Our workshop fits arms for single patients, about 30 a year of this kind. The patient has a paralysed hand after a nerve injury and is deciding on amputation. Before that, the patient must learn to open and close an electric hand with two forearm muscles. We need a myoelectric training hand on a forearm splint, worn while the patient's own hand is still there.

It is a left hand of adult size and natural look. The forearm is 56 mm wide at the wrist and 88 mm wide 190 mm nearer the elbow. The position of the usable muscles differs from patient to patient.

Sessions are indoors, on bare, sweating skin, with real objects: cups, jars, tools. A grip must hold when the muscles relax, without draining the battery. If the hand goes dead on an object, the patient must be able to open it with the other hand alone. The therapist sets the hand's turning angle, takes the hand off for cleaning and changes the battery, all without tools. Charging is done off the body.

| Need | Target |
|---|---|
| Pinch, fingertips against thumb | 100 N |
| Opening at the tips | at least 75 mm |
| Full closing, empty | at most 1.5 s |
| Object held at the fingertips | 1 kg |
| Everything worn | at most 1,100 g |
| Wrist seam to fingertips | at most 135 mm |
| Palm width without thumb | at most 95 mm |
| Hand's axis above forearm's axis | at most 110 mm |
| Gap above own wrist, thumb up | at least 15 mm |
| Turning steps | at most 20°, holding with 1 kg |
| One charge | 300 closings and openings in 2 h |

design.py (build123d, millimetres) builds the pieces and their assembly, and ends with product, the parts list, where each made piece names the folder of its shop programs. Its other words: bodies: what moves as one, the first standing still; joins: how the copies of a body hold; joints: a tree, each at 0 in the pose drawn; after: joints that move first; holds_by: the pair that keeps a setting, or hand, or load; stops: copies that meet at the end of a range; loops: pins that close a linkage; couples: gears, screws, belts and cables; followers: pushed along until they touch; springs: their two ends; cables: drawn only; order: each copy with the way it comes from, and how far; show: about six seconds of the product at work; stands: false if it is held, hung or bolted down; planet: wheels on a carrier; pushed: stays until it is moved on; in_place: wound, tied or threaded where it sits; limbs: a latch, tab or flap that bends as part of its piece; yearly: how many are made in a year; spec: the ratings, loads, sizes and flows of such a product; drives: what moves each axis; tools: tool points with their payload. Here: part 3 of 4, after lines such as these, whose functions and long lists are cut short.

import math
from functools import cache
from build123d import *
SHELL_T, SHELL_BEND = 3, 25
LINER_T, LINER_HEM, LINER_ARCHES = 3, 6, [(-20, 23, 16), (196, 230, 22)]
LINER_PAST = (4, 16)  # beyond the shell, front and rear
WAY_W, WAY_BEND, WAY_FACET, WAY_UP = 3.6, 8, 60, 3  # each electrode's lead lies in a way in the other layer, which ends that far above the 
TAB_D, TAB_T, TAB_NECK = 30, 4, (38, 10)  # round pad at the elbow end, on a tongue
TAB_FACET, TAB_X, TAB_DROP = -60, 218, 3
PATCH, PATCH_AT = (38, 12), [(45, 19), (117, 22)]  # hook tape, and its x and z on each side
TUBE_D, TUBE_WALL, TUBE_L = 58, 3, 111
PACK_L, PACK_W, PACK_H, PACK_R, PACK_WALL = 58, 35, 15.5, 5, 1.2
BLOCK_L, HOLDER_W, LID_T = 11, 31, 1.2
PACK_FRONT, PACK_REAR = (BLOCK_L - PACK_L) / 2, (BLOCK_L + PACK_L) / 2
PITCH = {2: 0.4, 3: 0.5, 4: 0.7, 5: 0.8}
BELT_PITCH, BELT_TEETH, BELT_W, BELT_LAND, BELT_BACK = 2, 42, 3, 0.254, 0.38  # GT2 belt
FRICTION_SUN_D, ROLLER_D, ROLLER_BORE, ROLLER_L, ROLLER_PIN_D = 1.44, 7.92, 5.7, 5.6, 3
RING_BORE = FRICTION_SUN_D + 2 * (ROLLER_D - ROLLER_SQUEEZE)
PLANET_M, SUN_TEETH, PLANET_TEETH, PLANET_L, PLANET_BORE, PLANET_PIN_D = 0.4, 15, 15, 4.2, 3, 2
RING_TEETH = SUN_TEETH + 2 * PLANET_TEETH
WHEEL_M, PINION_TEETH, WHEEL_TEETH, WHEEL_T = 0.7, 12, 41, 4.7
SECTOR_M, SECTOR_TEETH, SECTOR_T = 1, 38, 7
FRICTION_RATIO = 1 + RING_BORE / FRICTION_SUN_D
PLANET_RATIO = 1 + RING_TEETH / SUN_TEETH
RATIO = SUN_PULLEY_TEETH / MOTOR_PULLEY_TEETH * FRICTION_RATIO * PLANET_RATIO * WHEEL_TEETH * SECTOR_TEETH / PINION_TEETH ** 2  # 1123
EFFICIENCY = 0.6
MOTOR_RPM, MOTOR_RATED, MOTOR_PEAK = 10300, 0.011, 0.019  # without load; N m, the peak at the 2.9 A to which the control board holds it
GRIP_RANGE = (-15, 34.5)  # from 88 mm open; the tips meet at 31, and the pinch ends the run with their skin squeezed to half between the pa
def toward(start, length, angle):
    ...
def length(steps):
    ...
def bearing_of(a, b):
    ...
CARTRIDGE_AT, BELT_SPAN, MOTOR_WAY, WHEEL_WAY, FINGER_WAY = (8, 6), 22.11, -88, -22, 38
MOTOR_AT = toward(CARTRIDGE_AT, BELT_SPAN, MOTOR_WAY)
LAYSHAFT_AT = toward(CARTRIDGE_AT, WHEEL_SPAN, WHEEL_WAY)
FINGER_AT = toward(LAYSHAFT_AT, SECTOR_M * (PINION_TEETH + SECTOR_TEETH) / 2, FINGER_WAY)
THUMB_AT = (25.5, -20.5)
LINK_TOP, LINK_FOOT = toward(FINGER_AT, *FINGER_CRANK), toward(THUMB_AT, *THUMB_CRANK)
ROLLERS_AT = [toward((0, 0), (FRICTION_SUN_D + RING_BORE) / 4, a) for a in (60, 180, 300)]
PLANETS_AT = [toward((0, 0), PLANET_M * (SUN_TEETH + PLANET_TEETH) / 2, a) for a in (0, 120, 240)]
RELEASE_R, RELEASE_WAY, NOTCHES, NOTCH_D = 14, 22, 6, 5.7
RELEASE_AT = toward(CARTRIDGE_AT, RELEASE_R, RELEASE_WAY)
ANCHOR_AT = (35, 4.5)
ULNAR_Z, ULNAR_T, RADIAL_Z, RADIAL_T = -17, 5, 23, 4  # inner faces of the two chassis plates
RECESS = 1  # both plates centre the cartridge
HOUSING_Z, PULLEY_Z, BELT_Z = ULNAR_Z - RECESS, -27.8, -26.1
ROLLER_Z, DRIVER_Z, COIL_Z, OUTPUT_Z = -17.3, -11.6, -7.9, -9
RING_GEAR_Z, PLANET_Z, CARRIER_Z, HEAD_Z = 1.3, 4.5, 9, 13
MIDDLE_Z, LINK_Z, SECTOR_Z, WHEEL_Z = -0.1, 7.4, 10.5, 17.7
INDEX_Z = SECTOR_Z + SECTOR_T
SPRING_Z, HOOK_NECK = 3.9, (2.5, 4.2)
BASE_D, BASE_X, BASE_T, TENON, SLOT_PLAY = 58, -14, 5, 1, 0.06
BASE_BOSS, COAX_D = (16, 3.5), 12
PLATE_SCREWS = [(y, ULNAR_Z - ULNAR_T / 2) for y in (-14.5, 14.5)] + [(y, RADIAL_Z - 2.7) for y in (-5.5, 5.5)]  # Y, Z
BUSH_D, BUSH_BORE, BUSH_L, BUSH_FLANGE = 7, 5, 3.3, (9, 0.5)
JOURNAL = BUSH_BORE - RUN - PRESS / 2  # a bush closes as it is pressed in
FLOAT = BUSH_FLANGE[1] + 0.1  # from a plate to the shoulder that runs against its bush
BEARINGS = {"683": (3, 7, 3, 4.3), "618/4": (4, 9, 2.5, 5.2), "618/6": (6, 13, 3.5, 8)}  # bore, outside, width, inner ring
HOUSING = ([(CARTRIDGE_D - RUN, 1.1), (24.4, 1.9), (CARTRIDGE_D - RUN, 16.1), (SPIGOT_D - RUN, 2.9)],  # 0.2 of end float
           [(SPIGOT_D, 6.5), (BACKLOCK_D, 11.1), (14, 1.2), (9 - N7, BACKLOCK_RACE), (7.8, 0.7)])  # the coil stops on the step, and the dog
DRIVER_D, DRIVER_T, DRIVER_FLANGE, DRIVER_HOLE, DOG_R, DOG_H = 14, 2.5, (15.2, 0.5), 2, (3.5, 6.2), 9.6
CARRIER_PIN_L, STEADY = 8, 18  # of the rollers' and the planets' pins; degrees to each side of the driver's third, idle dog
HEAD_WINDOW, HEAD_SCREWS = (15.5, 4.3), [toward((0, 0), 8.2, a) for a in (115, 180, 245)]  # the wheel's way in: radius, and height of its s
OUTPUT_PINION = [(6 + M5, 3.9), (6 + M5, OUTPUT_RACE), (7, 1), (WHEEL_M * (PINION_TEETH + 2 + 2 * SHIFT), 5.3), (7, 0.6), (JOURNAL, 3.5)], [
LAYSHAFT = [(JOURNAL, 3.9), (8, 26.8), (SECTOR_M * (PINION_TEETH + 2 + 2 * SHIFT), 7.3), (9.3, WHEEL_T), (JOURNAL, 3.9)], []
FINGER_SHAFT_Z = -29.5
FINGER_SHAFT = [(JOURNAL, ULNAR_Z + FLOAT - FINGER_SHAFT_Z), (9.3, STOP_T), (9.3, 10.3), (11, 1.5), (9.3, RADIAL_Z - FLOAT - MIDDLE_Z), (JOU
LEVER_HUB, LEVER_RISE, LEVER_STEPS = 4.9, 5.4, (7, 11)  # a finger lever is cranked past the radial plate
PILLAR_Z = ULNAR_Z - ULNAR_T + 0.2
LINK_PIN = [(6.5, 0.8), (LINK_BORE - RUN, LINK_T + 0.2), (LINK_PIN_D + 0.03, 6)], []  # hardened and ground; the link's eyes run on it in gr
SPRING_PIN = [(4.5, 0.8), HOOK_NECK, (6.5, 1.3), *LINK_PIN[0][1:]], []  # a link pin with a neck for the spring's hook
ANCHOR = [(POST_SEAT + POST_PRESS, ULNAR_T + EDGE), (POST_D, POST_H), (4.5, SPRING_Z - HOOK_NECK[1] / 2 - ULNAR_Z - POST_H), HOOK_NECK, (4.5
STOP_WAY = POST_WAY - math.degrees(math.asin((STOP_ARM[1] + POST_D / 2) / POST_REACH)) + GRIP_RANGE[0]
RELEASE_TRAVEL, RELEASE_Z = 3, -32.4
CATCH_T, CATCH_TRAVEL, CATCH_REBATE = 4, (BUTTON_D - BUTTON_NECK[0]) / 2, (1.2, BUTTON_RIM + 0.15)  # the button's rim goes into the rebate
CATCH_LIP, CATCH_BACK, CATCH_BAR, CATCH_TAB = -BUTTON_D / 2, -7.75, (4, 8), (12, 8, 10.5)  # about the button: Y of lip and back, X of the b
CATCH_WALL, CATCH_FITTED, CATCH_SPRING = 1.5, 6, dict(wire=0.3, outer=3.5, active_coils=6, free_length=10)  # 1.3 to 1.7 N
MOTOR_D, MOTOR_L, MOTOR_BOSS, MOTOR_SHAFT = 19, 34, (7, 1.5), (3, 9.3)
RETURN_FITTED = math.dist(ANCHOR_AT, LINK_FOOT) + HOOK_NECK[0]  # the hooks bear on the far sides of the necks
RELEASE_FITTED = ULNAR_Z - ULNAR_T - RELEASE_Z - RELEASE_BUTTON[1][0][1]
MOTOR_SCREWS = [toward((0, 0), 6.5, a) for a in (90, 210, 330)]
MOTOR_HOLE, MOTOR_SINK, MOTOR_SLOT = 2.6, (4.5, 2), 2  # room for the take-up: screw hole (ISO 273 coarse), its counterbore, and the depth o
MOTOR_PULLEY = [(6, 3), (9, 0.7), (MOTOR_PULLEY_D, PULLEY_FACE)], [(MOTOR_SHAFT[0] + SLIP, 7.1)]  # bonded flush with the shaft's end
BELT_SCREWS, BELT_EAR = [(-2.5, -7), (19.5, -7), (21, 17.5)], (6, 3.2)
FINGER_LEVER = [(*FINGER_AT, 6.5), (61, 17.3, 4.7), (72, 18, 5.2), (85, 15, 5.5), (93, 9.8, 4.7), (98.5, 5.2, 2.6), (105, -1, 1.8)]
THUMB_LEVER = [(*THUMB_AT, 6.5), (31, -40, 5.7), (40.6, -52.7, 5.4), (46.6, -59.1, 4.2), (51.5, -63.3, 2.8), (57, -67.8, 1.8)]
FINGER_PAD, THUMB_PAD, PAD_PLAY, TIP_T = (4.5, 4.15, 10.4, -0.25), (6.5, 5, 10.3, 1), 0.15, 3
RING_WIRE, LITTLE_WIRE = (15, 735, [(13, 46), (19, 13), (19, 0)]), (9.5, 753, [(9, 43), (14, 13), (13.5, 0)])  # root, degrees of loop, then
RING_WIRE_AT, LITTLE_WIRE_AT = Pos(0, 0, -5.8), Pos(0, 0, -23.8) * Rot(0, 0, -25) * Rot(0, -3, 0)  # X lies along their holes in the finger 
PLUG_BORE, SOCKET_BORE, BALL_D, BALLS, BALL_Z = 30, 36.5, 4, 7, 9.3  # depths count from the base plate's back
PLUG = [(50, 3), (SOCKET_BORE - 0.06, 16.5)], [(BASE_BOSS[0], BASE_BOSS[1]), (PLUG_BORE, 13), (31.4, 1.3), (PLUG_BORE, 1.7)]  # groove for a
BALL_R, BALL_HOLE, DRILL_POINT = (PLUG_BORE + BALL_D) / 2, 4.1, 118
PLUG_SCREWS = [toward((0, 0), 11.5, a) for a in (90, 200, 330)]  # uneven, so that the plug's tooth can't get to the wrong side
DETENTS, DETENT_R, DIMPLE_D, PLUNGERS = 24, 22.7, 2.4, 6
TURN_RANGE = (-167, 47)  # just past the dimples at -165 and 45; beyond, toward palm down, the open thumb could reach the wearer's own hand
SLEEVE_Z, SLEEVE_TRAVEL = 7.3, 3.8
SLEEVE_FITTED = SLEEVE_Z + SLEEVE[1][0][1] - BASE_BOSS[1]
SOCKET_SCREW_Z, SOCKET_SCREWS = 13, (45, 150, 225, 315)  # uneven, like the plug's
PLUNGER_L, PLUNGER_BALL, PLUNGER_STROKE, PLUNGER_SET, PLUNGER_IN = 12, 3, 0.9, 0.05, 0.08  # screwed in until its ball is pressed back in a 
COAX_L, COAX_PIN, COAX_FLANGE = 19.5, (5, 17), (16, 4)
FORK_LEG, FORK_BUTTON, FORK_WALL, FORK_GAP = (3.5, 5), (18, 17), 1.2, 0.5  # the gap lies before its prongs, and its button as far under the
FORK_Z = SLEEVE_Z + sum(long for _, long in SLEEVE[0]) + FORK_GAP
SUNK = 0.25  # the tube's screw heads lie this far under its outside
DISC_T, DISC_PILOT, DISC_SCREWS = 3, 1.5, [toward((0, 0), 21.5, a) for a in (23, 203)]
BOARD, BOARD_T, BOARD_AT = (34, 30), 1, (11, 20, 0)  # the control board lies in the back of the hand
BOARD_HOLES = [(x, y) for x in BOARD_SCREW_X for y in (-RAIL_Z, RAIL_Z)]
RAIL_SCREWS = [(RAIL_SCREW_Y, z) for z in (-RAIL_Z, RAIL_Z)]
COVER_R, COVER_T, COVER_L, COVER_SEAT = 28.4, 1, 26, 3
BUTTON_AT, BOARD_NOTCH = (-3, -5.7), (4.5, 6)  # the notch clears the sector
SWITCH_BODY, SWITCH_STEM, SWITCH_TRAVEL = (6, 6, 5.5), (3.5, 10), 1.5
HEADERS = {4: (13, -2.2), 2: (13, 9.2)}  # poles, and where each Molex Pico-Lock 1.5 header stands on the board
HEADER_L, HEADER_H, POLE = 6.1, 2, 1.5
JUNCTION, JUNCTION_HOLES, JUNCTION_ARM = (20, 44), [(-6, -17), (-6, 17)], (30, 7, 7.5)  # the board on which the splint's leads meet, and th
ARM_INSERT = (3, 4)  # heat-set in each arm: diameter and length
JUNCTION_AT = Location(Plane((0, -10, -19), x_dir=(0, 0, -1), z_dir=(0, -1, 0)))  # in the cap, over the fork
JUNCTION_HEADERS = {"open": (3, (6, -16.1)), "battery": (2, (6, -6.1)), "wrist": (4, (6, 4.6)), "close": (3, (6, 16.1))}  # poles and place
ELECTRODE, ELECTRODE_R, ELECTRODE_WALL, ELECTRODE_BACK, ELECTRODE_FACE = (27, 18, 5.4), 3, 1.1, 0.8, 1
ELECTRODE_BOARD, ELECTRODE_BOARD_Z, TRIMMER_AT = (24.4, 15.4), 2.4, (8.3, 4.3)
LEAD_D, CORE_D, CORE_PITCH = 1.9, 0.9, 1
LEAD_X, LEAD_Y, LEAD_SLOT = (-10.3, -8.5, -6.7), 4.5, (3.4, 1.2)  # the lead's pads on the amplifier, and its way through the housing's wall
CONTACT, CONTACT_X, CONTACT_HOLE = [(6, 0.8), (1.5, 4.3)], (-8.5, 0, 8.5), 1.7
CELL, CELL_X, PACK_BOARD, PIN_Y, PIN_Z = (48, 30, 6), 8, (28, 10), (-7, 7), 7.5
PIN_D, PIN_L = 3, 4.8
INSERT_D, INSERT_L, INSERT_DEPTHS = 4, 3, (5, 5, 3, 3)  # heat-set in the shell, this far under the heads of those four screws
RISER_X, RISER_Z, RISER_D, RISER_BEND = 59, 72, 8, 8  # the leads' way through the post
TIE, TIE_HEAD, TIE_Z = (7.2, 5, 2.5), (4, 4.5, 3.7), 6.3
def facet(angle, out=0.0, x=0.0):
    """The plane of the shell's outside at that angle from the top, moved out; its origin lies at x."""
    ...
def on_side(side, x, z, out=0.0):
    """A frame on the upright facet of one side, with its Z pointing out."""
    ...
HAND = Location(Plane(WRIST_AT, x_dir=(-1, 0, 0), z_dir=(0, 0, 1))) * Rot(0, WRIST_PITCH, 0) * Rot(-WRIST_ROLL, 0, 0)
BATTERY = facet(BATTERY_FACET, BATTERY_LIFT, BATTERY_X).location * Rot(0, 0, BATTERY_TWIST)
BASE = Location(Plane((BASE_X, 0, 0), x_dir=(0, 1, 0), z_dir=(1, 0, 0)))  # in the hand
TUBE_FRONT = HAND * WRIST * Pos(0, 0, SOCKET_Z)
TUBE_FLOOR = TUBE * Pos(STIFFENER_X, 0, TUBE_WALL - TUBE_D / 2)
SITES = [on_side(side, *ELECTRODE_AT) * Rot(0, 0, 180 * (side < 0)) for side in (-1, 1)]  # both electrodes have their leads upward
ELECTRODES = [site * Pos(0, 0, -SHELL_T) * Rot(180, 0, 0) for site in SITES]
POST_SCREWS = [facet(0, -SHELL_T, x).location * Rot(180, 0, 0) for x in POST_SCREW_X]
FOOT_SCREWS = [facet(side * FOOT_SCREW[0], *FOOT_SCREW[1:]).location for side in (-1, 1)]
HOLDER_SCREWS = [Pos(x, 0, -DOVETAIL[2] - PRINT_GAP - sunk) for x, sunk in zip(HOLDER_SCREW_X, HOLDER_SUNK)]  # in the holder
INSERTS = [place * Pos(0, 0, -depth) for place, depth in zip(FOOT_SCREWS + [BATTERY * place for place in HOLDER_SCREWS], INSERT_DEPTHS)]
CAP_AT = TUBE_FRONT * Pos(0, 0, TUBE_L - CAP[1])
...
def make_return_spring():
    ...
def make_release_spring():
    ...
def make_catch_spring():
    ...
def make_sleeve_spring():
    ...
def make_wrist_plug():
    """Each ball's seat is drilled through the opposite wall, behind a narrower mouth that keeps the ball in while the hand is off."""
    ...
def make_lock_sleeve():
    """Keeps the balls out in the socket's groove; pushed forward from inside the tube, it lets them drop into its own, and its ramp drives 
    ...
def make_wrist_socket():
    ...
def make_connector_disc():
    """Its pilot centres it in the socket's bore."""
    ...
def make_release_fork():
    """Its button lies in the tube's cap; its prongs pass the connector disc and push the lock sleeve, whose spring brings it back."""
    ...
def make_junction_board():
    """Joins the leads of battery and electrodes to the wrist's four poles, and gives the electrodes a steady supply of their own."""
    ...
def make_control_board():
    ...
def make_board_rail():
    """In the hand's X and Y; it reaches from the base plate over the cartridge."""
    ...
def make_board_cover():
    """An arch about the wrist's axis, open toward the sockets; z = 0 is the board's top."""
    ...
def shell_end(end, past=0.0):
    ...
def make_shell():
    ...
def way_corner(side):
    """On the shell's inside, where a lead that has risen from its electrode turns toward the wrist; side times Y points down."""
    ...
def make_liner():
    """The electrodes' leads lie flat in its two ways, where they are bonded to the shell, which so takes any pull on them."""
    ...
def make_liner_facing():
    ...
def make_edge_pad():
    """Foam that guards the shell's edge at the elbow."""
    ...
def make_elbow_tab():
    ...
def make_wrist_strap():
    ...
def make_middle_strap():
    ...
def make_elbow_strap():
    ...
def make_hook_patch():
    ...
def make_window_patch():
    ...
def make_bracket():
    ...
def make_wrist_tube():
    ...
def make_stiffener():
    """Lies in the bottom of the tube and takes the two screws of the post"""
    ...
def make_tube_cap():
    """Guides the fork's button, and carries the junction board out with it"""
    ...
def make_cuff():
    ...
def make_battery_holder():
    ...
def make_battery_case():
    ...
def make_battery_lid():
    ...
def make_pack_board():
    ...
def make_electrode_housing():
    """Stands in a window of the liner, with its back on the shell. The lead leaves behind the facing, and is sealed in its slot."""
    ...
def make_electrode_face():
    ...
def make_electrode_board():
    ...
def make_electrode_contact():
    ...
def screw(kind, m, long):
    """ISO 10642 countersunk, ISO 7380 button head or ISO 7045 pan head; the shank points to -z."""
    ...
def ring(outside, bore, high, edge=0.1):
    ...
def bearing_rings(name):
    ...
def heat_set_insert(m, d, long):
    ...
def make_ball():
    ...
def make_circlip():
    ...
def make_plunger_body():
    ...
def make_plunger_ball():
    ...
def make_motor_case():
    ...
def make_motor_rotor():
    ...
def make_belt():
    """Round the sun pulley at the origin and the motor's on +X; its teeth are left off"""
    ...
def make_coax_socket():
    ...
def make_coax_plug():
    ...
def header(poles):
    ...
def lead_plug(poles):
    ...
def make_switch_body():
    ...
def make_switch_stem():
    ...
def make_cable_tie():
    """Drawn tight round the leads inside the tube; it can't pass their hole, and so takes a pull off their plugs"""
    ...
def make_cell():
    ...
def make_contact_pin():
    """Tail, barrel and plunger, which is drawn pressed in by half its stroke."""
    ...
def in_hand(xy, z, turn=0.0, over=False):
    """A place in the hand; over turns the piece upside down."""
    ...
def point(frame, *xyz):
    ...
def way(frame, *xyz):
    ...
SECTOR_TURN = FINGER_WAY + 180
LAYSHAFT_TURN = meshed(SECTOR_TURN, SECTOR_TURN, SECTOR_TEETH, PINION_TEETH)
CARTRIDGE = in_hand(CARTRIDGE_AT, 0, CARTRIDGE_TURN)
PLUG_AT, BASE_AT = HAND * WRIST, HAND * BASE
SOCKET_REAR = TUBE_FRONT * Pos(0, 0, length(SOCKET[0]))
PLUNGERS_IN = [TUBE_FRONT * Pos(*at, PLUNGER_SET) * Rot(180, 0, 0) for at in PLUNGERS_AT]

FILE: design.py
BALLS_IN = [PLUG_AT * radial(360 * k / BALLS, BALL_R, BALL_Z) for k in range(BALLS)]
TUBE_SCREWS = [TUBE_FRONT * radial(a, TUBE_D / 2 - SUNK - 0.05, SOCKET_SCREW_Z) for a in SOCKET_SCREWS]
ON_BOARD = HAND * Pos(*BOARD_AT) * Rot(-90, 0, 0)
SWITCH_AT = ON_BOARD * Pos(*BUTTON_AT, BOARD_T)
PATCHES = [on_side(side, *at) for at in PATCH_AT for side in (-1, 1)]
PADS = [*(HAND * pad_seat(FINGER_LEVER, z + LEVER_RISE + TIP_T / 2 + FINGER_PAD[3]) for z in (MIDDLE_Z, INDEX_Z)), HAND * pad_seat(THUMB_LEVER, SECTOR_Z + SECTOR_T / 2 + THUMB_PAD[3])]
WIRES = [in_hand(FINGER_AT, 0) * place * Pos(-d / 2, 0) for place, d in ((RING_WIRE_AT, FINGER_SHAFT[0][2][0]), (LITTLE_WIRE_AT, JOURNAL))]

WIRE_ENDS = [place * wire_end(*sizes) for place, sizes in zip(WIRES, (RING_WIRE, LITTLE_WIRE))]
ON_JUNCTION = CAP_AT * JUNCTION_AT
HEADERS_AT = {name: ON_JUNCTION * Pos(*at, BOARD_T) for name, (_, at) in JUNCTION_HEADERS.items()}
CATCH_AT = in_hand(RELEASE_AT, ULNAR_Z - ULNAR_T)
CATCH_SEAT = CATCH_AT * Pos(0, CATCH_BACK - CATCH_FITTED, -CATCH_T / 2) * Rot(-90, 0, 0)
SPRING_WAY = bearing_of(ANCHOR_AT, LINK_FOOT)
SPRING_ENDS = [toward(ANCHOR_AT, along - HOOK_NECK[0] / 2, SPRING_WAY) for along in (0, RETURN_FITTED)]
BUSHES = [*(in_hand(at, ULNAR_Z + BUSH_FLANGE[1], over=True) for at in (LAYSHAFT_AT, FINGER_AT)),
          *(in_hand(at, RADIAL_Z - BUSH_FLANGE[1]) for at in (LAYSHAFT_AT, FINGER_AT)), in_hand(CARTRIDGE_AT, RADIAL_Z + RECESS - BUSH_FLANGE[1])]
THUMB_BUSHES = [in_hand(THUMB_AT, SECTOR_Z - BUSH_FLANGE[1]), in_hand(THUMB_AT, SECTOR_Z + SECTOR_T + BUSH_FLANGE[1], over=True)]
PILLAR_ENDS = [in_hand(THUMB_AT, ULNAR_Z - ULNAR_T, over=True), in_hand(THUMB_AT, RADIAL_Z + RADIAL_T)]
BEARING_Z = {"683": HOUSING_Z - BEARINGS["683"][2], "618/4": HOUSING_Z + length(HOUSING[1][:3]), "618/6": HEAD_Z}
FLUSH = Pos(0, 0, -0.05)  # a countersunk head on its cone

if __name__ == "__main__":
    bush, roller, planet, tip_pad, lever, rail, ball = make_bush(), make_roller(), make_planet(), make_tip_pad(), make_finger_lever(), make_board_rail(), make_ball()
    roller_bush, planet_bush, wire_pad, arm_insert = make_roller_bush(), make_planet_bush(), make_wire_pad(), heat_set_insert(2, *ARM_INSERT)
    headers, plugs = {poles: header(poles) for poles in (2, 3, 4)}, {poles: lead_plug(poles) for poles in (2, 3, 4)}
    patch, window_patch, cell, contact_pin, plunger, nose = make_hook_patch(), make_window_patch(), make_cell(), make_contact_pin(), make_plunger_body(), make_plunger_ball()
    housing, face, amplifier, contact, thumb_bush = make_electrode_housing(), make_electrode_face(), make_electrode_board(), make_electrode_contact(), make_thumb_bush()
    sunk_2x8, sunk_3x6, sunk_3x8, sunk_3x10, sunk_3x12, sunk_4x40 = (screw("ISO10642", *size) for size in ((2, 8), (3, 6), (3, 8), (3, 10), (3, 12), (4, 40)))
    button_3x6, button_3x8, pan_2x6, pan_2x8, washer = screw("ISO7380", 3, 6), screw("ISO7380", 3, 8), screw("ISO7045", 2, 6), screw("ISO7045", 2, 8), ring(7, 3.2, 0.5, 0.02)
    roller_pin, planet_pin, insert = ring(ROLLER_PIN_D, 0, CARRIER_PIN_L, 0.3), ring(PLANET_PIN_D, 0, CARRIER_PIN_L, 0.25), heat_set_insert(3, INSERT_D, INSERT_L)
    outer, inner = ({name: in_hand(CARTRIDGE_AT, z) * bearing_rings(name)[k] for name, z in BEARING_Z.items()} for k in (0, 1))
    assembly = Compound(children=[
        make_shell(),  # Shell-1
        *[place * insert for place in INSERTS],  # Insert
        make_liner(),  # Liner-1
        make_liner_facing(),  # Liner facing-1
        make_edge_pad(),  # Edge pad-1
        facet(TAB_FACET, -SHELL_T - LINER_T - TAB_T, TAB_X).location * make_elbow_tab(),  # Elbow tab-1
        make_wrist_strap(),  # Wrist strap-1
        make_middle_strap(),  # Middle strap-1
        make_elbow_strap(),  # Elbow strap-1
        *[place * patch for place in PATCHES],  # Hook patch
        *[site * window_patch for site in SITES],  # Window patch
        *[place * housing for place in ELECTRODES],  # Electrode housing
        *[place * Pos(0, 0, ELECTRODE[2]) * face for place in ELECTRODES],  # Electrode face
        *[place * Pos(0, 0, ELECTRODE_BOARD_Z + BOARD_T) * Rot(180, 0, 0) * amplifier for place in ELECTRODES],  # Electrode board
        *[place * Pos(x, 0, ELECTRODE[2] + ELECTRODE_FACE + CONTACT[0][1]) * Rot(180, 0, 0) * contact for place in ELECTRODES for x in CONTACT_X],  # Electrode contact
        BATTERY * make_battery_holder(),  # Battery holder-1
        *[BATTERY * place * FLUSH * sunk_3x6 for place in HOLDER_SCREWS],  # Holder screw
        *[BATTERY * Pos(PACK_FRONT - 0.1 - PIN_L, y, PIN_Z) * Rot(0, 90, 0) * contact_pin for y in PIN_Y],  # Contact pin
        BATTERY * make_battery_case(),  # Battery case-1
        BATTERY * make_battery_lid(),  # Battery lid-1
        BATTERY * Plane.YZ.offset(PACK_FRONT + PACK_WALL).location * Pos(0, PIN_Z) * make_pack_board(),  # Pack board-1
        *[BATTERY * Pos(CELL_X, 0, LID_T + k * CELL[2]) * cell for k in range(2)],  # Cell
        make_bracket(),  # Bracket-1
        *[place * FLUSH * sunk_3x8 for place in FOOT_SCREWS],  # Foot screw
        *[place * FLUSH * sunk_4x40 for place in POST_SCREWS],  # Post screw
        TUBE_FRONT * make_wrist_tube(),  # Wrist tube-1
        TUBE_FLOOR * make_stiffener(),  # Stiffener-1
        CAP_AT * make_tube_cap(),  # Tube cap-1
        CAP_SCREW * FLUSH * sunk_3x12,  # Cap screw-1
        PLUG_AT * Pos(0, 0, FORK_Z) * make_release_fork(),  # Release fork-1
        *[ON_JUNCTION * Pos(*at) * arm_insert for at in JUNCTION_HOLES],  # Cap insert
        ON_JUNCTION * make_junction_board(),  # Junction board-1
        *[ON_JUNCTION * Pos(*at, BOARD_T) * pan_2x8 for at in JUNCTION_HOLES],  # Junction screw
        HEADERS_AT["battery"] * headers[2],  # Battery header-1
        HEADERS_AT["battery"] * plugs[2],  # Battery lead plug-1
        *[HEADERS_AT[name] * headers[3] for name in ("open", "close")],  # Electrode header
        *[HEADERS_AT[name] * plugs[3] for name in ("open", "close")],  # Electrode lead plug
        HEADERS_AT["wrist"] * headers[4],  # Tube header-1
        HEADERS_AT["wrist"] * plugs[4],  # Tube lead plug-1
        RISER * Pos(0, 0, TIE_Z) * Rot(0, 0, 180) * make_cable_tie(),  # Cable tie-1
        HAND * make_cuff(),  # Cuff-1
        TUBE_FRONT * make_wrist_socket(),  # Wrist socket-1
        *[place * sunk_3x8 for place in TUBE_SCREWS],  # Tube screw
        *[place * plunger for place in PLUNGERS_IN],  # Plunger body
        *[place * nose for place in PLUNGERS_IN],  # Plunger ball
        SOCKET_REAR * Pos(0, 0, -DISC_PILOT) * make_connector_disc(),  # Connector disc-1
        *[SOCKET_REAR * Pos(*at, DISC_T) * button_3x8 for at in DISC_SCREWS],  # Disc screw
        SOCKET_REAR * Pos(0, 0, -DISC_PILOT - COAX_PIN[1]) * make_coax_plug(),  # Coaxial plug-1
        PLUG_AT * Pos(0, 0, -BASE_BOSS[1]) * make_coax_socket(),  # Coaxial socket-1
        PLUG_AT * make_wrist_plug(),  # Wrist plug-1
        *[PLUG_AT * Pos(*at, BASE_BOSS[1]) * FLUSH * sunk_3x8 for at in PLUG_SCREWS],  # Plug screw
        *[place * ball for place in BALLS_IN],  # Lock ball
        PLUG_AT * Pos(0, 0, SLEEVE_Z) * make_lock_sleeve(),  # Lock sleeve-1
        PLUG_AT * Pos(0, 0, BASE_BOSS[1]) * make_sleeve_spring(),  # Sleeve spring-1
        PLUG_AT * Pos(0, 0, length(PLUG[1][:2])) * make_circlip(),  # Circlip-1
        BASE_AT * make_base_plate(),  # Base plate-1
        *[BASE_AT * Pos(*at) * Rot(180, 0, 0) * FLUSH * sunk_3x10 for at in PLATE_SCREWS],  # Base screw
        *[BASE_AT * Pos(*at) * Rot(180, 0, 0) * FLUSH * sunk_3x12 for at in RAIL_SCREWS],  # Rail screw
        HAND * Pos(0, 0, ULNAR_Z) * make_ulnar_plate(),  # Ulnar plate-1
        HAND * Pos(0, 0, RADIAL_Z) * make_radial_plate(),  # Radial plate-1
        *[place * bush for place in BUSHES],  # Bush
        *[place * thumb_bush for place in THUMB_BUSHES],  # Thumb bush
        in_hand(THUMB_AT, PILLAR_Z) * make_thumb_pillar(),  # Thumb pillar-1
        in_hand(THUMB_AT, SECTOR_Z + SECTOR_T + FLOAT) * make_thumb_spacer(),  # Thumb spacer-1
        *[place * washer for place in PILLAR_ENDS],  # Pillar washer
        *[place * Pos(0, 0, 0.5) * button_3x6 for place in PILLAR_ENDS],  # Pillar screw
        in_hand(MOTOR_AT, ULNAR_Z) * make_motor_case(),  # Motor case-1
        in_hand(MOTOR_AT, ULNAR_Z) * make_motor_rotor(),  # Motor rotor-1
        *[in_hand(MOTOR_AT, ULNAR_Z - ULNAR_T + MOTOR_SINK[1]) * Pos(*at) * Rot(180, 0, 0) * pan_2x6 for at in MOTOR_SCREWS],  # Motor screw
        in_hand(MOTOR_AT, ULNAR_Z - MOTOR_SHAFT[1] + length(MOTOR_PULLEY[0]), over=True) * make_motor_pulley(),  # Motor pulley-1
        in_hand(CARTRIDGE_AT, PULLEY_Z) * make_sun_pulley(),  # Sun pulley-1
        in_hand(CARTRIDGE_AT, BELT_Z, MOTOR_WAY) * make_belt(),  # Belt-1
        HAND * Pos(0, 0, ULNAR_Z - ULNAR_T) * make_belt_cover(),  # Belt cover-1
        *[in_hand(at, ULNAR_Z - ULNAR_T - BELT_EAR[1], over=True) * pan_2x8 for at in BELT_SCREWS],  # Cover screw
        outer["683"],  # Sun bearing outer-1
        inner["683"],  # Sun bearing inner-1
        outer["618/4"],  # Backlock bearing outer-1
        inner["618/4"],  # Backlock bearing inner-1
        outer["618/6"],  # Output bearing outer-1
        inner["618/6"],  # Output bearing inner-1
        CARTRIDGE * Pos(0, 0, PULLEY_Z) * make_friction_sun(),  # Friction sun-1
        CARTRIDGE * Pos(0, 0, HOUSING_Z) * make_thrust_washer(),  # Thrust washer-1
        CARTRIDGE * Pos(0, 0, ROLLER_Z) * make_friction_ring(),  # Friction ring-1
        *[CARTRIDGE * Pos(*at, ROLLER_Z) * roller for at in ROLLERS_AT],  # Roller
        *[CARTRIDGE * Pos(*at, ROLLER_Z) * roller_bush for at in ROLLERS_AT],  # Roller bush
        *[CARTRIDGE * Pos(*at, DRIVER_Z + DRIVER_T - CARRIER_PIN_L) * roller_pin for at in ROLLERS_AT],  # Roller pin
        in_hand(CARTRIDGE_AT, HOUSING_Z, RELEASE_WAY) * make_backlock_housing(),  # Backlock housing-1
        CARTRIDGE * Pos(0, 0, DRIVER_Z) * make_backlock_driver(),  # Backlock driver-1
        CARTRIDGE * Pos(0, 0, DRIVER_Z + DRIVER_FLANGE[1]) * make_driver_ring(),  # Driver ring-1
        CARTRIDGE * Pos(0, 0, COIL_Z) * make_backlock_coil(),  # Backlock coil-1
        CARTRIDGE * Pos(0, 0, OUTPUT_Z) * make_backlock_output(),  # Backlock output-1
        in_hand(RELEASE_AT, RELEASE_Z) * make_release_pin(),  # Release pin-1
        in_hand(RELEASE_AT, RELEASE_Z) * make_release_button(),  # Release button-1
        in_hand(RELEASE_AT, ULNAR_Z - ULNAR_T - RELEASE_FITTED) * make_release_spring(),  # Release spring-1
        CATCH_AT * make_release_catch(),  # Release catch-1
        CATCH_SEAT * make_catch_spring(),  # Catch spring-1
        CARTRIDGE * Pos(0, 0, OUTPUT_Z) * make_sun_gear(),  # Sun gear-1
        *[CARTRIDGE * Pos(*at, PLANET_Z) * planet for at in PLANETS_AT],  # Planet
        *[CARTRIDGE * Pos(*at, PLANET_Z) * planet_bush for at in PLANETS_AT],  # Planet bush
        *[CARTRIDGE * Pos(*at, PLANET_Z) * planet_pin for at in PLANETS_AT],  # Planet pin
        CARTRIDGE * Pos(0, 0, RING_GEAR_Z) * make_ring_gear(),  # Ring gear-1
        CARTRIDGE * Pos(0, 0, CARRIER_Z) * make_planet_carrier(),  # Planet carrier-1
        in_hand(CARTRIDGE_AT, HEAD_Z, WHEEL_WAY) * make_gear_head(),  # Gear head-1
        *[in_hand(CARTRIDGE_AT, RADIAL_Z + RADIAL_T, WHEEL_WAY) * Pos(*at) * FLUSH * sunk_2x8 for at in HEAD_SCREWS],  # Head screw
        CARTRIDGE * Pos(0, 0, HEAD_Z - OUTPUT_PINION[0][0][1]) * make_output_pinion(),  # Output pinion-1
        in_hand(LAYSHAFT_AT, ULNAR_Z + FLOAT - LAYSHAFT[0][0][1], LAYSHAFT_TURN) * make_layshaft(),  # Layshaft-1
        in_hand(LAYSHAFT_AT, WHEEL_Z, LAYSHAFT_TURN) * make_wheel(),  # Wheel-1
        in_hand(FINGER_AT, FINGER_SHAFT_Z, FINGER_WAY) * make_finger_shaft(),  # Finger shaft-1
        in_hand(FINGER_AT, ULNAR_Z + FLOAT, STOP_WAY) * make_stop_arm(),  # Stop arm-1
        *[in_hand(FINGER_AT, z) * lever for z in (MIDDLE_Z, INDEX_Z)],  # Finger lever
        in_hand(FINGER_AT, MIDDLE_Z + LEVER_HUB) * make_middle_spacer(),  # Middle spacer-1
        in_hand(FINGER_AT, SECTOR_Z, SECTOR_TURN) * make_sector(),  # Sector-1
        WIRES[0] * make_ring_finger_wire(),  # Ring finger wire-1
        WIRES[1] * make_little_finger_wire(),  # Little finger wire-1
        *[place * wire_pad for place in WIRE_ENDS],  # Wire pad
        in_hand(THUMB_AT, SECTOR_Z) * make_thumb_lever(),  # Thumb lever-1
        *[place * tip_pad for place in PADS[:2]],  # Tip pad
        PADS[2] * make_thumb_pad(),  # Thumb pad-1
        in_hand(LINK_TOP, LINK_Z, bearing_of(LINK_TOP, LINK_FOOT)) * make_link(),  # Link-1
        in_hand(LINK_TOP, SECTOR_Z - length(LINK_PIN[0][:-1])) * make_link_pin(),  # Link pin-1
        in_hand(LINK_FOOT, SECTOR_Z - length(SPRING_PIN[0][:-1])) * make_spring_pin(),  # Spring pin-1
        in_hand(ANCHOR_AT, ULNAR_Z - ANCHOR[0][0][1]) * make_spring_anchor(),  # Spring anchor-1
        in_hand(SPRING_ENDS[0], SPRING_Z, SPRING_WAY) * Rot(0, 90, 0) * make_return_spring(),  # Return spring-1
        *[HAND * Pos(0, 0, z) * rail for _, z in RAIL_SCREWS],  # Board rail
        ON_BOARD * make_control_board(),  # Control board-1
        SWITCH_AT * make_switch_body(),  # Stop switch-1
        SWITCH_AT * make_switch_stem(),  # Stop button-1
        ON_BOARD * Pos(0, 0, BOARD_T) * make_board_cover(),  # Board cover-1
        *[ON_BOARD * Pos(*at, BOARD_T + COVER_SEAT) * pan_2x8 for at in BOARD_HOLES],  # Board screw
        ON_BOARD * Pos(*HEADERS[4], BOARD_T) * headers[4],  # Wrist header-1
        ON_BOARD * Pos(*HEADERS[4], BOARD_T) * plugs[4],  # Wrist lead plug-1
        ON_BOARD * Pos(*HEADERS[2], BOARD_T) * headers[2],  # Motor header-1
        ON_BOARD * Pos(*HEADERS[2], BOARD_T) * plugs[2],  # Motor lead plug-1
        HAND * make_inner_hand(),  # Inner hand-1
        HAND * make_glove(),  # Glove-1
    ])


# ======== The product
ALU, ALU_HARD, CASE_STEEL, BALL_STEEL, TOUGH = "aluminium 6061-T6", "aluminium 7075-T6", "case-hardening steel 16MnCr5", "bearing steel 100Cr6", "alloy steel 42CrMo4"
STAINLESS, BRONZE, SPRING_WIRE = "stainless steel 303", "phosphor bronze", "spring steel"
WHITE, TAN, BLACKENED = "#f1eee2 plastic", "#e2b648 plastic", "blackened steel"
MADE = {  # material and finish: the pieces that are made of it
    ("ABS", WHITE): ["Shell", "Wrist tube", "Connector disc"],
    ("foam", "#d9a83c rubber"): ["Liner", "Liner facing", "Edge pad", "Elbow tab"],
    ("fabric", "#e6dfd8 plastic"): ["Wrist strap", "Middle strap", "Elbow strap", "Hook patch", "Window patch"],
    ("PA12", WHITE): ["Bracket", "Tube cap", "Release fork", "Board cover", "Belt cover", "Electrode housing", "Electrode face", "Tip pad", "Thumb pad", "Wire pad"],
    ("PA12", TAN): ["Battery holder", "Battery case", "Battery lid"],
    ("PA12", "#e0ae34 paint"): ["Cuff"],
    ("silicone", "#e8be50 rubber"): ["Glove", "Inner hand"],
    ("FR4", "green plastic"): ["Control board", "Electrode board", "Pack board", "Junction board"],
    (ALU, "aluminium"): ["Stiffener", "Base plate", "Wrist socket", "Motor pulley", "Sun pulley", "Middle spacer", "Release button"],
    (ALU_HARD, "aluminium"): ["Ulnar plate", "Radial plate", "Gear head", "Finger lever", "Thumb lever"],
    (BALL_STEEL, "steel"): ["Friction sun", "Roller", "Friction ring"],
    (CASE_STEEL, BLACKENED): ["Sun gear", "Planet", "Output pinion", "Wheel", "Layshaft", "Sector", "Backlock housing"],
    (TOUGH, BLACKENED): ["Backlock driver", "Backlock output", "Ring gear", "Planet carrier", "Finger shaft", "Stop arm", "Link", "Link pin", "Spring pin",
                         "Thumb pillar", "Spring anchor"],
    (STAINLESS, "stainless steel"): ["Release pin", "Wrist plug", "Lock sleeve"],
    (BRONZE, "bronze"): ["Bush", "Thumb bush", "Roller bush", "Planet bush", "Driver ring", "Thrust washer"],
    ("acetal (POM)", WHITE): ["Thumb spacer", "Board rail", "Release catch"],
    ("stainless steel 316", "stainless steel"): ["Electrode contact"],
    (SPRING_WIRE, "steel"): ["Backlock coil", "Return spring", "Release spring", "Catch spring"],
    ("stainless spring steel 301", "stainless steel"): ["Ring finger wire", "Little finger wire"],
    ("stainless steel 304", "stainless steel"): ["Sleeve spring"],
}
STANDARD = {
    "ISO7045 M2x6": ["Motor screw"], "ISO10642 M2x8": ["Head screw"], "ISO10642 M3x6": ["Holder screw"], "ISO10642 M3x8": ["Foot screw", "Tube screw", "Plug screw"],
    "ISO10642 M3x10": ["Base screw"], "ISO10642 M3x12": ["Rail screw", "Cap screw"], "ISO10642 M4x40": ["Post screw"], "ISO7380 M3x6": ["Pillar screw"], "ISO7380 M3x8": ["Disc screw"],
    "ISO7045 M2x8": ["Board screw", "Cover screw", "Junction screw"], "ISO7089 M3": ["Pillar washer"], "ISO2338 3x8": ["Roller pin"], "BALL 4": ["Lock ball"],
    "INSERT M3x3": ["Insert"], "INSERT M2x4": ["Cap insert"], "BEARING 683": ["Sun bearing outer", "Sun bearing inner"],
}
A2, IN_SWEAT = {"material": "stainless steel 304", "finish": "stainless steel"}, [f"{name} screw" for name in ("Foot", "Post", "Holder", "Tube", "Cap")]
MOTOR = "brushed ironless DC motor 19 x 34, 7.2 V, 0.82 ohm, 10300 rpm without load, 11 mNm"
SWITCH = "latching push switch 6 x 6 x 10, push on and push off, surface mount, 3 N"
PLUNGER, COAX = "ball plunger M5 x 12, slot, steel, 6 to 12 N", "4-pole coaxial slip ring connector 12 mm, 5 A"
POLES = {"Wrist": 4, "Motor": 2, "Tube": 4, "Battery": 2, "Electrode": 3}


def thread(m, frame, depth, male=False):
    """A metric thread from the frame's origin down its Z."""
    return {"male": male, "d": m, "pitch": PITCH[m], "from": point(frame, 0, 0, 0), "to": point(frame, 0, 0, -depth)}


def bought(name, material, finish, grams, **more):
    return {"bought": name, "material": material, "finish": finish, "grams": grams, **more}


PIECES = {
    **{name: {"folder": name.lower().replace(" ", "_"), "material": material, "finish": finish} for (material, finish), names in MADE.items() for name in names},
    **{name: {"bought": size, **(A2 if name in IN_SWEAT else {})} for size, names in STANDARD.items() for name in names},
    **{f"{name} bearing {side}": bought("deep groove ball bearing {}, {} x {} x {}, open, clearance C3".format(size, *BEARINGS[size]), BALL_STEEL, "steel", share)
       for name, size, grams in (("Backlock", "618/4", (0.55, 0.15)), ("Output", "618/6", (1.45, 0.55))) for side, share in zip(("outer", "inner"), grams)},
    "Planet pin": bought(f"hardened dowel pin ISO 8734 {PLANET_PIN_D} x {CARRIER_PIN_L}", BALL_STEEL, "steel", 0.2),
    "Motor case": bought(MOTOR, "steel", "steel", 47.5, threads=[thread(2, Pos(*at) * Rot(180, 0, 0), 4) for at in MOTOR_SCREWS]),
    "Motor rotor": bought(MOTOR, "steel", "steel", 2.5),
    "Belt": bought(f"GT2 timing belt, closed, {BELT_TEETH} teeth, {BELT_W} wide", "rubber", "black rubber", 0.4),
    "Plunger body": bought(PLUNGER, "steel", BLACKENED, 1.4, threads=[thread(5, Pos(), PLUNGER_L, True)]),
    "Plunger ball": bought(PLUNGER, "steel", "steel", 0.11),
    "Circlip": bought("bore circlip DIN 472 30 x 1.2, groove 31.4 x 1.3", SPRING_WIRE, BLACKENED, 1.95),
    "Coaxial socket": bought(COAX, "PBT", "black plastic", 4),
    "Coaxial plug": bought(COAX, "PBT", "black plastic", 3),
    "Cell": bought("lithium polymer cell 603048, 3.7 V 900 mAh 5 C, with protection circuit and NTC thermistor", "aluminium", "aluminium", 18),
    "Contact pin": bought("spring contact pin, barrel 3 x 4.8, stroke 2, gold, 5 A", "brass", "gold", 0.3),
    "Cable tie": bought("cable tie 2.5 wide, cut short", "PA6", WHITE, 0.1),
    "Stop switch": bought(SWITCH, "PA6", "black plastic", 0.25),
    "Stop button": bought(SWITCH, "acetal (POM)", "grey plastic", 0.09),
    **{f"{name} header": bought(f"Molex Pico-Lock 504050-0{poles}91 {poles}-pole board connector, 3.5 A", "PA6", "black plastic", round(0.06 + 0.015 * poles, 2)) for name, poles in POLES.items()},
    **{f"{name} lead plug": bought(f"Molex Pico-Lock 504051-0{poles}01 {poles}-pole plug connector with crimp terminals", "PA6", "black plastic", round(0.03 + 0.025 * poles, 2))
       for name, poles in POLES.items()},
}


def each(name, count):
    return [f"{name}-{k + 1}" for k in range(count)]


def one(*names):
    return [f"{name}-1" for name in names]


def joined(how, to, *copies):
    return [[copy, to, how] for copy in copies]


def hinge(name, on, at, moves=None, **more):
    return {"name": name, "type": "hinge", "on": on, "moves": moves or name, "at": point(at, 0, 0, 0), "axis": way(at, 0, 0, 1), **more}


def slide(name, on, at, travel):
    return {**hinge(name, on, at), "type": "slide", "range": [0, travel]}


def put(copies, frame, *direction, travel=15, **more):
    return {"put": [copies] if isinstance(copies, str) else copies, "from": way(frame, *(direction or (0, 0, 1))), "travel": travel, **more}


def first(*copies):
    return {"put": list(copies)}


def group(name, *steps):
    return {"group": name, "steps": list(steps)}


def lead(d, colour, body, *legs):
    """A cable along legs of (frame, points); a point's last three numbers, if it has six, are its direction."""
    stops = [(Vector(point(frame, *p[:3])), Vector(way(frame, *p[3:])) if p[3:] else None) for frame, points in legs for p in points]
    steps = [(b[0] - a[0]).normalized() for a, b in zip(stops, stops[1:])]
    ways = [(given or a + b).normalized() for (_, given), a, b in zip(stops, steps[:1] + steps, steps + steps[-1:])]
    return {"d": d, "finish": f"{colour} rubber", "through": [[body, point(Pos(p), 0, 0, 0), way(Pos(), *w)] for (p, _), w in zip(stops, ways)]}


def electrode_lead(side, colour, name, loop, post):
    """Its supply, ground and signal core: flat behind the liner, then laid together as far as their plug."""
    cable = lead(LEAD_D, colour, "splint", (Pos(), loop), *through_post(*post, name))
    cores, across = [lead(CORE_D, colour, "splint", *from_electrode(side, k)) for k in range(3)], Vector(way(way_corner(side), 0, 1, 0.6))
    for body, at, ahead in cable["through"]:
        across = (across - Vector(ahead) * across.dot(Vector(ahead))).normalized()
        for k, core in enumerate(cores):
            core["through"].append([body, point(Pos(at), *across.rotate(Axis((0, 0, 0), ahead), 120 * k) * CORE_D / math.sqrt(3)), ahead])
    return [{**core, "through": core["through"] + lead(CORE_D, colour, "splint", at_junction(name, k))["through"]} for k, core in enumerate(cores)]


def through_post(dx, y, across, name):
    """From the post's front up into the tube and between the fork's legs, in a loop that lets the cap be drawn out."""
    bend, goal = RISER_BEND + dx, JUNCTION_HEADERS[name][1][1]
    return [(Pos(RISER_X - RISER_BEND, y, RISER_Z + RISER_BEND), [(0, 0, -bend, 1, 0, 0), (bend, 0, 0, 0, 0, 1), (bend, 0, 16, 0, 0, 1)]),
            (TUBE_FRONT, [(across, 11, 50, 0, -0.2, -1), (across, 1, 36, 0, -1, 0), ((across + goal) / 2, -10, 46, 0.03 * (goal - across), -0.2, 1)])]


def at_junction(name, pole):
    """Into that pole of a plug on the junction board."""
    y = POLE * (pole - (JUNCTION_HEADERS[name][0] - 1) / 2)
    return HEADERS_AT[name] * Pos(HEADER_L / 2 + 2, y, 1), [(6, 0, 0, -1, 0, 0), (0, 0, 0, -1, 0, 0)]


def into_plug(poles, y):
    """From under the control board round its front edge."""
    return ON_BOARD * Pos(*HEADERS[poles], BOARD_T + 1) * Pos(HEADER_L / 2 + 2, y), [(1.5, 0, -8, 1, 0, 0), (5.5, 0, -4, 0, 0, 1), (1.5, 0, 0, -1, 0, 0), (0, 0, 0, -1, 0, 0)]

def from_electrode(side, k):
    """One core from its pad on the amplifier, through the housing's slot, and along the liner's way to the wrist."""
    corner, beside, level = way_corner(side), CORE_PITCH * (k - 1), ELECTRODE_BACK + LEAD_SLOT[1] / 2
    mouth = Plane(corner).to_local_coords(shell_end(0, -LINER_PAST[0]).intersect(corner.x_axis)).X
    return [(ELECTRODES[side > 0], [(LEAD_X[k], LEAD_Y, ELECTRODE_BOARD_Z - CORE_D / 2), (LEAD_X[1] + beside, ELECTRODE[1] / 2 - 1.5, level, 0, 1, 0),
                                    (LEAD_X[1] + beside, ELECTRODE[1] / 2, level, 0, 1, 0), (LEAD_X[1] + beside - 0.5 * side, ELECTRODE[1], level, 0, 1, 0.2)]),
            (corner * Pos(0, 0, -0.7), [(x, -beside, 0, -1, 0, 0) for x in (-WAY_BEND, mouth / 2, mouth)])]


AXES = {name: in_hand(at, 0) for name, at in dict(layshaft=LAYSHAFT_AT, cartridge=CARTRIDGE_AT, motor=MOTOR_AT, thumb=THUMB_AT, link=LINK_TOP, loop=LINK_FOOT).items()}
GRIP_AXIS = in_hand(FINGER_AT, 0, over=True)
DIGITS = {"fingers": ([[51, -22, -50], [130, 50, 50]], [*FINGER_AT, 0], [0, 0, -1], list(GRIP_RANGE)),
          "thumb": ([[10, -100, 0], [90, -24, 50]], [*THUMB_AT, 0], [0, 0, 1], [-17, 36])}
ROLLING = -RING_BORE / ROLLER_D
UP, DOWN, WORLD = (HAND, 0, 0, 1), (HAND, 0, 0, -1), Pos()
TAB = facet(TAB_FACET).location
PACK_PADS = PACK_FRONT + PACK_WALL + BOARD_T
# The wrist's four wires lie folded in the top of the tube, so that the cap comes right out with them plugged in
SERVICE_LOOP = [(0, -3, 0, 0, 0, 1), (0.5, -9, 5.5, 0.2, -1, 0.1), (4, -23, 18, 0, 0, 1), (4, -23, 44, 0, 0, 1), (0.5, -20.2, 48.5, -0.8, 0.6, 0),
                (-3, -17.5, 44, 0, 0, -1), (-3, -17.5, 24, 0, 0, -1), (0.8, -14.8, 19.3, 0.8, 0.6, 0), (4.6, -12, 24, 0, 0, 1)]
WRIST_LEAD = [(BASE_X + BASE_T, 0, 0, 1, 0.6, 0), (-7, 5, 0, 0, 1, 0), (-7, 13.5, 0, 0, 1, 0), (-2, 18.6, 0, 1, 0, 0), (17, 18.6, 0, 1, 0, 0)]

product = {
    "name": "Myoelectric training hand on a forearm splint",
    "yearly": 30,
    "pieces": PIECES,
    "bodies": {
        "splint": one("Shell"),
        # The lock balls roll, and move in when the sleeve lets them
        "palm": [*one("Coaxial socket", "Wrist plug", "Sleeve spring", "Circlip", "Base plate", "Ulnar plate", "Radial plate", "Thumb pillar", "Thumb spacer",
                      "Motor case", "Belt", "Belt cover", "Sun bearing outer", "Output bearing outer", "Thrust washer",
                      "Release spring", "Catch spring", "Ring gear", "Gear head", "Spring anchor", "Return spring", "Control board", "Board cover",
                      "Stop switch", "Wrist header", "Wrist lead plug", "Motor header", "Motor lead plug", "Inner hand", "Glove"),
                 *each("Plug screw", 3), *each("Lock ball", BALLS), *each("Base screw", 4), *each("Rail screw", 2), *each("Bush", 5), *each("Pillar washer", 2), *each("Pillar screw", 2),
                 *each("Motor screw", 3), *each("Head screw", 3), *each("Board rail", 2), *each("Board screw", 4), *each("Cover screw", 3)],
        "fingers": [*one("Finger shaft", "Stop arm", "Middle spacer", "Sector", "Ring finger wire", "Little finger wire", "Link pin"), *each("Finger lever", 2), *each("Tip pad", 2),
                    *each("Wire pad", 2)],
        "thumb": [*one("Thumb lever", "Spring pin", "Thumb pad"), *each("Thumb bush", 2)],
        "link": one("Link"),
        "layshaft": one("Layshaft", "Wheel"),
        "carrier": [*one("Planet carrier", "Output pinion", "Output bearing inner"), *each("Planet pin", 3)],
        # Driver, coil and output have 8 degrees of lost motion between them, a fifth of a degree at the fingers
        "backlock": [*one("Backlock driver", "Driver ring", "Backlock coil", "Backlock output", "Sun gear", "Backlock bearing inner"), *each("Roller pin", 3)],
        "housing": one("Backlock housing", "Friction ring", "Backlock bearing outer"),
        "friction sun": one("Friction sun", "Sun pulley", "Sun bearing inner"),
        "motor": one("Motor rotor", "Motor pulley"),
        "release": one("Release pin", "Release button"),
        "catch": one("Release catch"),
        "sleeve": one("Lock sleeve"),
        "fork": one("Release fork"),
        "stop": one("Stop button"),
        **{f"planet {k}": [f"Planet-{k}", f"Planet bush-{k}"] for k in (1, 2, 3)},
        **{f"roller {k}": [f"Roller-{k}", f"Roller bush-{k}"] for k in (1, 2, 3)},
        **{f"plunger {k + 1}": [copy] for k, copy in enumerate(each("Plunger ball", PLUNGERS))},
    },
    "joins": [  # screws in metal go in with threadlocker; the plungers and the screws of post, tube and disc have a dry nylon patch instead
        *joined("glue", "Shell-1", "Liner-1", *each("Hook patch", 4), *each("Window patch", 2)),
        *joined("glue", "Liner-1", "Edge pad-1", "Liner facing-1"), ["Elbow tab-1", "Liner facing-1", "glue"], *joined("glue", "Bracket-1", "Shell-1", "Wrist tube-1"),
        *joined("press", "Shell-1", *each("Insert", 4)), *joined("press", "Tube cap-1", *each("Cap insert", 2)),  # knurled, and melted in with a hot iron
        *joined("glue", "Wrist strap-1", "Hook patch-1", "Hook patch-2"), *joined("glue", "Middle strap-1", "Hook patch-3", "Hook patch-4"),
        *joined("glue", "Elbow strap-1", *each("Window patch", 2)),
        *(j for k in (1, 2) for j in (*joined("glue", f"Electrode housing-{k}", "Shell-1", f"Electrode face-{k}", f"Electrode board-{k}"),
                                      *joined("glue", f"Electrode face-{k}", *each("Electrode contact", 6)[3 * k - 3:3 * k]),  # sealed against sweat
                                      *joined("solder", f"Electrode board-{k}", *each("Electrode contact", 6)[3 * k - 3:3 * k]))),
        *joined("glue", "Battery holder-1", *each("Contact pin", 2)), *joined("glue", "Battery case-1", "Battery lid-1", "Pack board-1"),
        ["Cell-1", "Battery lid-1", "glue"], ["Cell-2", "Cell-1", "glue"], ["Battery lid-1", "Battery holder-1", "snap"],
        ["Cuff-1", "Wrist tube-1", "glue"],  # tacked with silicone that peels, since the socket's screws lie under it
        ["Coaxial plug-1", "Connector disc-1", "glue"],  # bedded in soft polyurethane, so that its pin follows the socket
        ["Coaxial socket-1", "Base plate-1", "glue"], ["Ring gear-1", "Gear head-1", "glue"], ["Release button-1", "Release pin-1", "glue"],
        ["Circlip-1", "Wrist plug-1", "snap"],
        *joined("press", "Ulnar plate-1", "Bush-1", "Bush-2", "Spring anchor-1", "Sun bearing outer-1"), *joined("press", "Radial plate-1", "Bush-3", "Bush-4", "Bush-5"),
        *joined("press", "Thumb lever-1", *each("Thumb bush", 2), "Spring pin-1"), ["Link pin-1", "Sector-1", "press"],
        *joined("press", "Backlock housing-1", "Friction ring-1", "Backlock bearing outer-1"), ["Output bearing outer-1", "Gear head-1", "press"],
        ["Sun bearing inner-1", "Friction sun-1", "press"],
        # Pulleys, hexagons and the planets' bushes slip on with retaining compound, and come off warm
        *([f"Planet bush-{k}", f"Planet-{k}", "glue"] for k in (1, 2, 3)),
        ["Sun pulley-1", "Friction sun-1", "glue"], ["Motor pulley-1", "Motor rotor-1", "glue"], ["Wheel-1", "Layshaft-1", "glue"], ["Backlock output-1", "Sun gear-1", "glue"],
        *joined("glue", "Finger shaft-1", "Sector-1", "Stop arm-1", *each("Finger lever", 2)),
        *joined("press", "Backlock driver-1", "Driver ring-1", *each("Roller pin", 3)), *joined("glue", "Planet carrier-1", *each("Planet pin", 3)),
        ["Backlock bearing inner-1", "Sun gear-1", "press"], ["Output bearing inner-1", "Output pinion-1", "press"],
        *joined("glue", "Finger shaft-1", "Ring finger wire-1", "Little finger wire-1"), ["Wire pad-1", "Ring finger wire-1", "glue"], ["Wire pad-2", "Little finger wire-1", "glue"],
        ["Tip pad-1", "Finger lever-1", "glue"], ["Tip pad-2", "Finger lever-2", "glue"], ["Thumb pad-1", "Thumb lever-1", "glue"],
        *joined("solder", "Control board-1", "Stop switch-1", "Wrist header-1", "Motor header-1"),
        *joined("solder", "Junction board-1", "Tube header-1", "Battery header-1", *each("Electrode header", 2)),
        *([f"{name} lead plug-1", f"{name} header-1", "press"] for name in POLES), ["Electrode lead plug-2", "Electrode header-2", "press"],
        ["Inner hand-1", "Base plate-1", "press"], ["Glove-1", "Inner hand-1", "press"],  # both are stretched on, and are rolled off for service
    ],
    "joints": [
        hinge("wrist", "splint", HAND * BASE, "palm", range=list(TURN_RANGE), holds_by=["Plunger ball-1", "Wrist plug-1"]),
        hinge("grip", "palm", GRIP_AXIS, "fingers", range=list(GRIP_RANGE)),
        hinge("thumb", "palm", AXES["thumb"]), hinge("link", "fingers", AXES["link"]), hinge("layshaft", "palm", AXES["layshaft"]),
        *(hinge(name, "palm", AXES["cartridge"]) for name in ("carrier", "backlock", "friction sun")), hinge("motor", "palm", AXES["motor"]),
        *(hinge(f"planet {k + 1}", "carrier", CARTRIDGE * Pos(*at)) for k, at in enumerate(PLANETS_AT)),
        *(hinge(f"roller {k + 1}", "backlock", CARTRIDGE * Pos(*at)) for k, at in enumerate(ROLLERS_AT)),
        slide("release", "palm", in_hand(RELEASE_AT, ULNAR_Z), RELEASE_TRAVEL),
        hinge("housing", "palm", AXES["cartridge"], after={"release": RELEASE_TRAVEL}, holds_by=one("Release pin", "Backlock housing")),  # freed, it lets the fingers be opened
        {**slide("catch", "palm", CATCH_SEAT, CATCH_TRAVEL), "after": {"release": RELEASE_TRAVEL}},
        slide("sleeve", "palm", BASE_AT, SLEEVE_TRAVEL),
        {**slide("fork", "splint", BASE_AT, FORK_GAP + SLEEVE_TRAVEL), "holds_by": "hand"},
        slide("stop", "palm", SWITCH_AT * Rot(180, 0, 0), SWITCH_TRAVEL),
        *(slide(f"plunger {k + 1}", "splint", place * Rot(180, 0, 0), PLUNGER_STROKE - PLUNGER_IN) for k, place in enumerate(PLUNGERS_IN)),
    ],
    "stops": [
        {"joint": "grip", "at": GRIP_RANGE[0], "between": one("Stop arm", "Spring anchor")},
        *({"joint": "wrist", "at": end, "between": one("Wrist plug", "Wrist socket")} for end in TURN_RANGE),
        {"joint": "fork", "at": 0, "between": one("Release fork", "Tube cap")},
        {"joint": "release", "at": 0, "between": one("Release pin", "Ulnar plate")}, {"joint": "release", "at": RELEASE_TRAVEL, "between": one("Release button", "Ulnar plate")},
        {"joint": "sleeve", "at": 0, "between": one("Lock sleeve", "Circlip")}, {"joint": "sleeve", "at": SLEEVE_TRAVEL, "between": one("Lock sleeve", "Wrist plug")},
    ],
    "loops": [{"between": ["link", "thumb"], "at": point(AXES["loop"], 0, 0, LINK_Z), "axis": way(*UP)}],
    "limbs": [{"name": f"{layer} {digit}", "of": copy, "box": box, "at": point(HAND, *at), "axis": way(HAND, *axis), "range": swing}
              for layer, copy in (("Inner", "Inner hand-1"), ("Glove", "Glove-1")) for digit, (box, at, axis, swing) in DIGITS.items()],
    "couples": [  # listed from the grip back to the motor, which drives them
        {"follows": "layshaft", "drive": "grip", "ratio": SECTOR_TEETH / PINION_TEETH, "between": one("Layshaft", "Sector")},
        {"follows": "carrier", "drive": "layshaft", "ratio": -WHEEL_TEETH / PINION_TEETH, "between": one("Output pinion", "Wheel")},
        *({"follows": f"planet {k}", "drive": "carrier", "ratio": -RING_TEETH / PLANET_TEETH, "between": [f"Planet-{k}", "Ring gear-1"], "planet": True} for k in (1, 2, 3)),
        {"follows": "backlock", "drive": "carrier", "ratio": PLANET_RATIO, "between": one("Sun gear", "Planet"), "planet": True},
        *({"follows": f"roller {k}", "drive": "backlock", "ratio": ROLLING, "between": [f"Roller-{k}", "Friction ring-1"], "friction": True, "planet": True} for k in (1, 2, 3)),
        {"follows": "friction sun", "drive": "backlock", "ratio": FRICTION_RATIO, "between": one("Friction sun", "Roller"), "friction": True, "planet": True},
        {"follows": "motor", "drive": "friction sun", "between": one("Motor pulley", "Sun pulley"), "belt": "Belt-1"},
    ],
    "followers": [
        *({"joint": f"plunger {k + 1}", "between": [copy, "Wrist plug-1"], "toward": -1} for k, copy in enumerate(each("Plunger ball", PLUNGERS))),
        {"joint": "sleeve", "between": one("Lock sleeve", "Release fork"), "toward": -1}, {"joint": "catch", "between": one("Release catch", "Release button"), "toward": 1},
        *({"joint": limb, "between": [limb, inside], "pushed": True}  # the pads push the inner hand, and that the glove
          for limb, inside in (("Inner fingers", "Tip pad-2"), ("Inner thumb", "Thumb pad-1"), ("Glove fingers", "Inner fingers"), ("Glove thumb", "Inner thumb"))),
    ],
    "springs": [
        {"copy": "Return spring-1", "from": ["palm", point(HAND, *SPRING_ENDS[0], SPRING_Z)], "to": ["thumb", point(HAND, *SPRING_ENDS[1], SPRING_Z)]},
        {"copy": "Release spring-1", "from": ["palm", point(HAND, *RELEASE_AT, ULNAR_Z - ULNAR_T)], "to": ["release", point(HAND, *RELEASE_AT, ULNAR_Z - ULNAR_T - RELEASE_FITTED)]},
        {"copy": "Catch spring-1", "from": ["palm", point(CATCH_SEAT, 0, 0, 0)], "to": ["catch", point(CATCH_SEAT, 0, 0, CATCH_FITTED)]},
        {"copy": "Sleeve spring-1", "from": ["palm", point(PLUG_AT, 0, 0, BASE_BOSS[1])], "to": ["sleeve", point(PLUG_AT, 0, 0, BASE_BOSS[1] + SLEEVE_FITTED)]},
    ],
    "drives": [{"joint": "grip", "by": one("Motor case", "Motor rotor"), "rated": round(MOTOR_RATED * RATIO * EFFICIENCY, 1),
                "peak": round(MOTOR_PEAK * RATIO * EFFICIENCY, 1), "speed": round(6 * MOTOR_RPM / RATIO), "brake": True}],  # the brake is the backlock
    "tools": [{"on": "Tip pad-1", "at": point(PADS[0], FINGER_PAD[2], -FINGER_PAD[1], 0), "payload_kg": 1}],
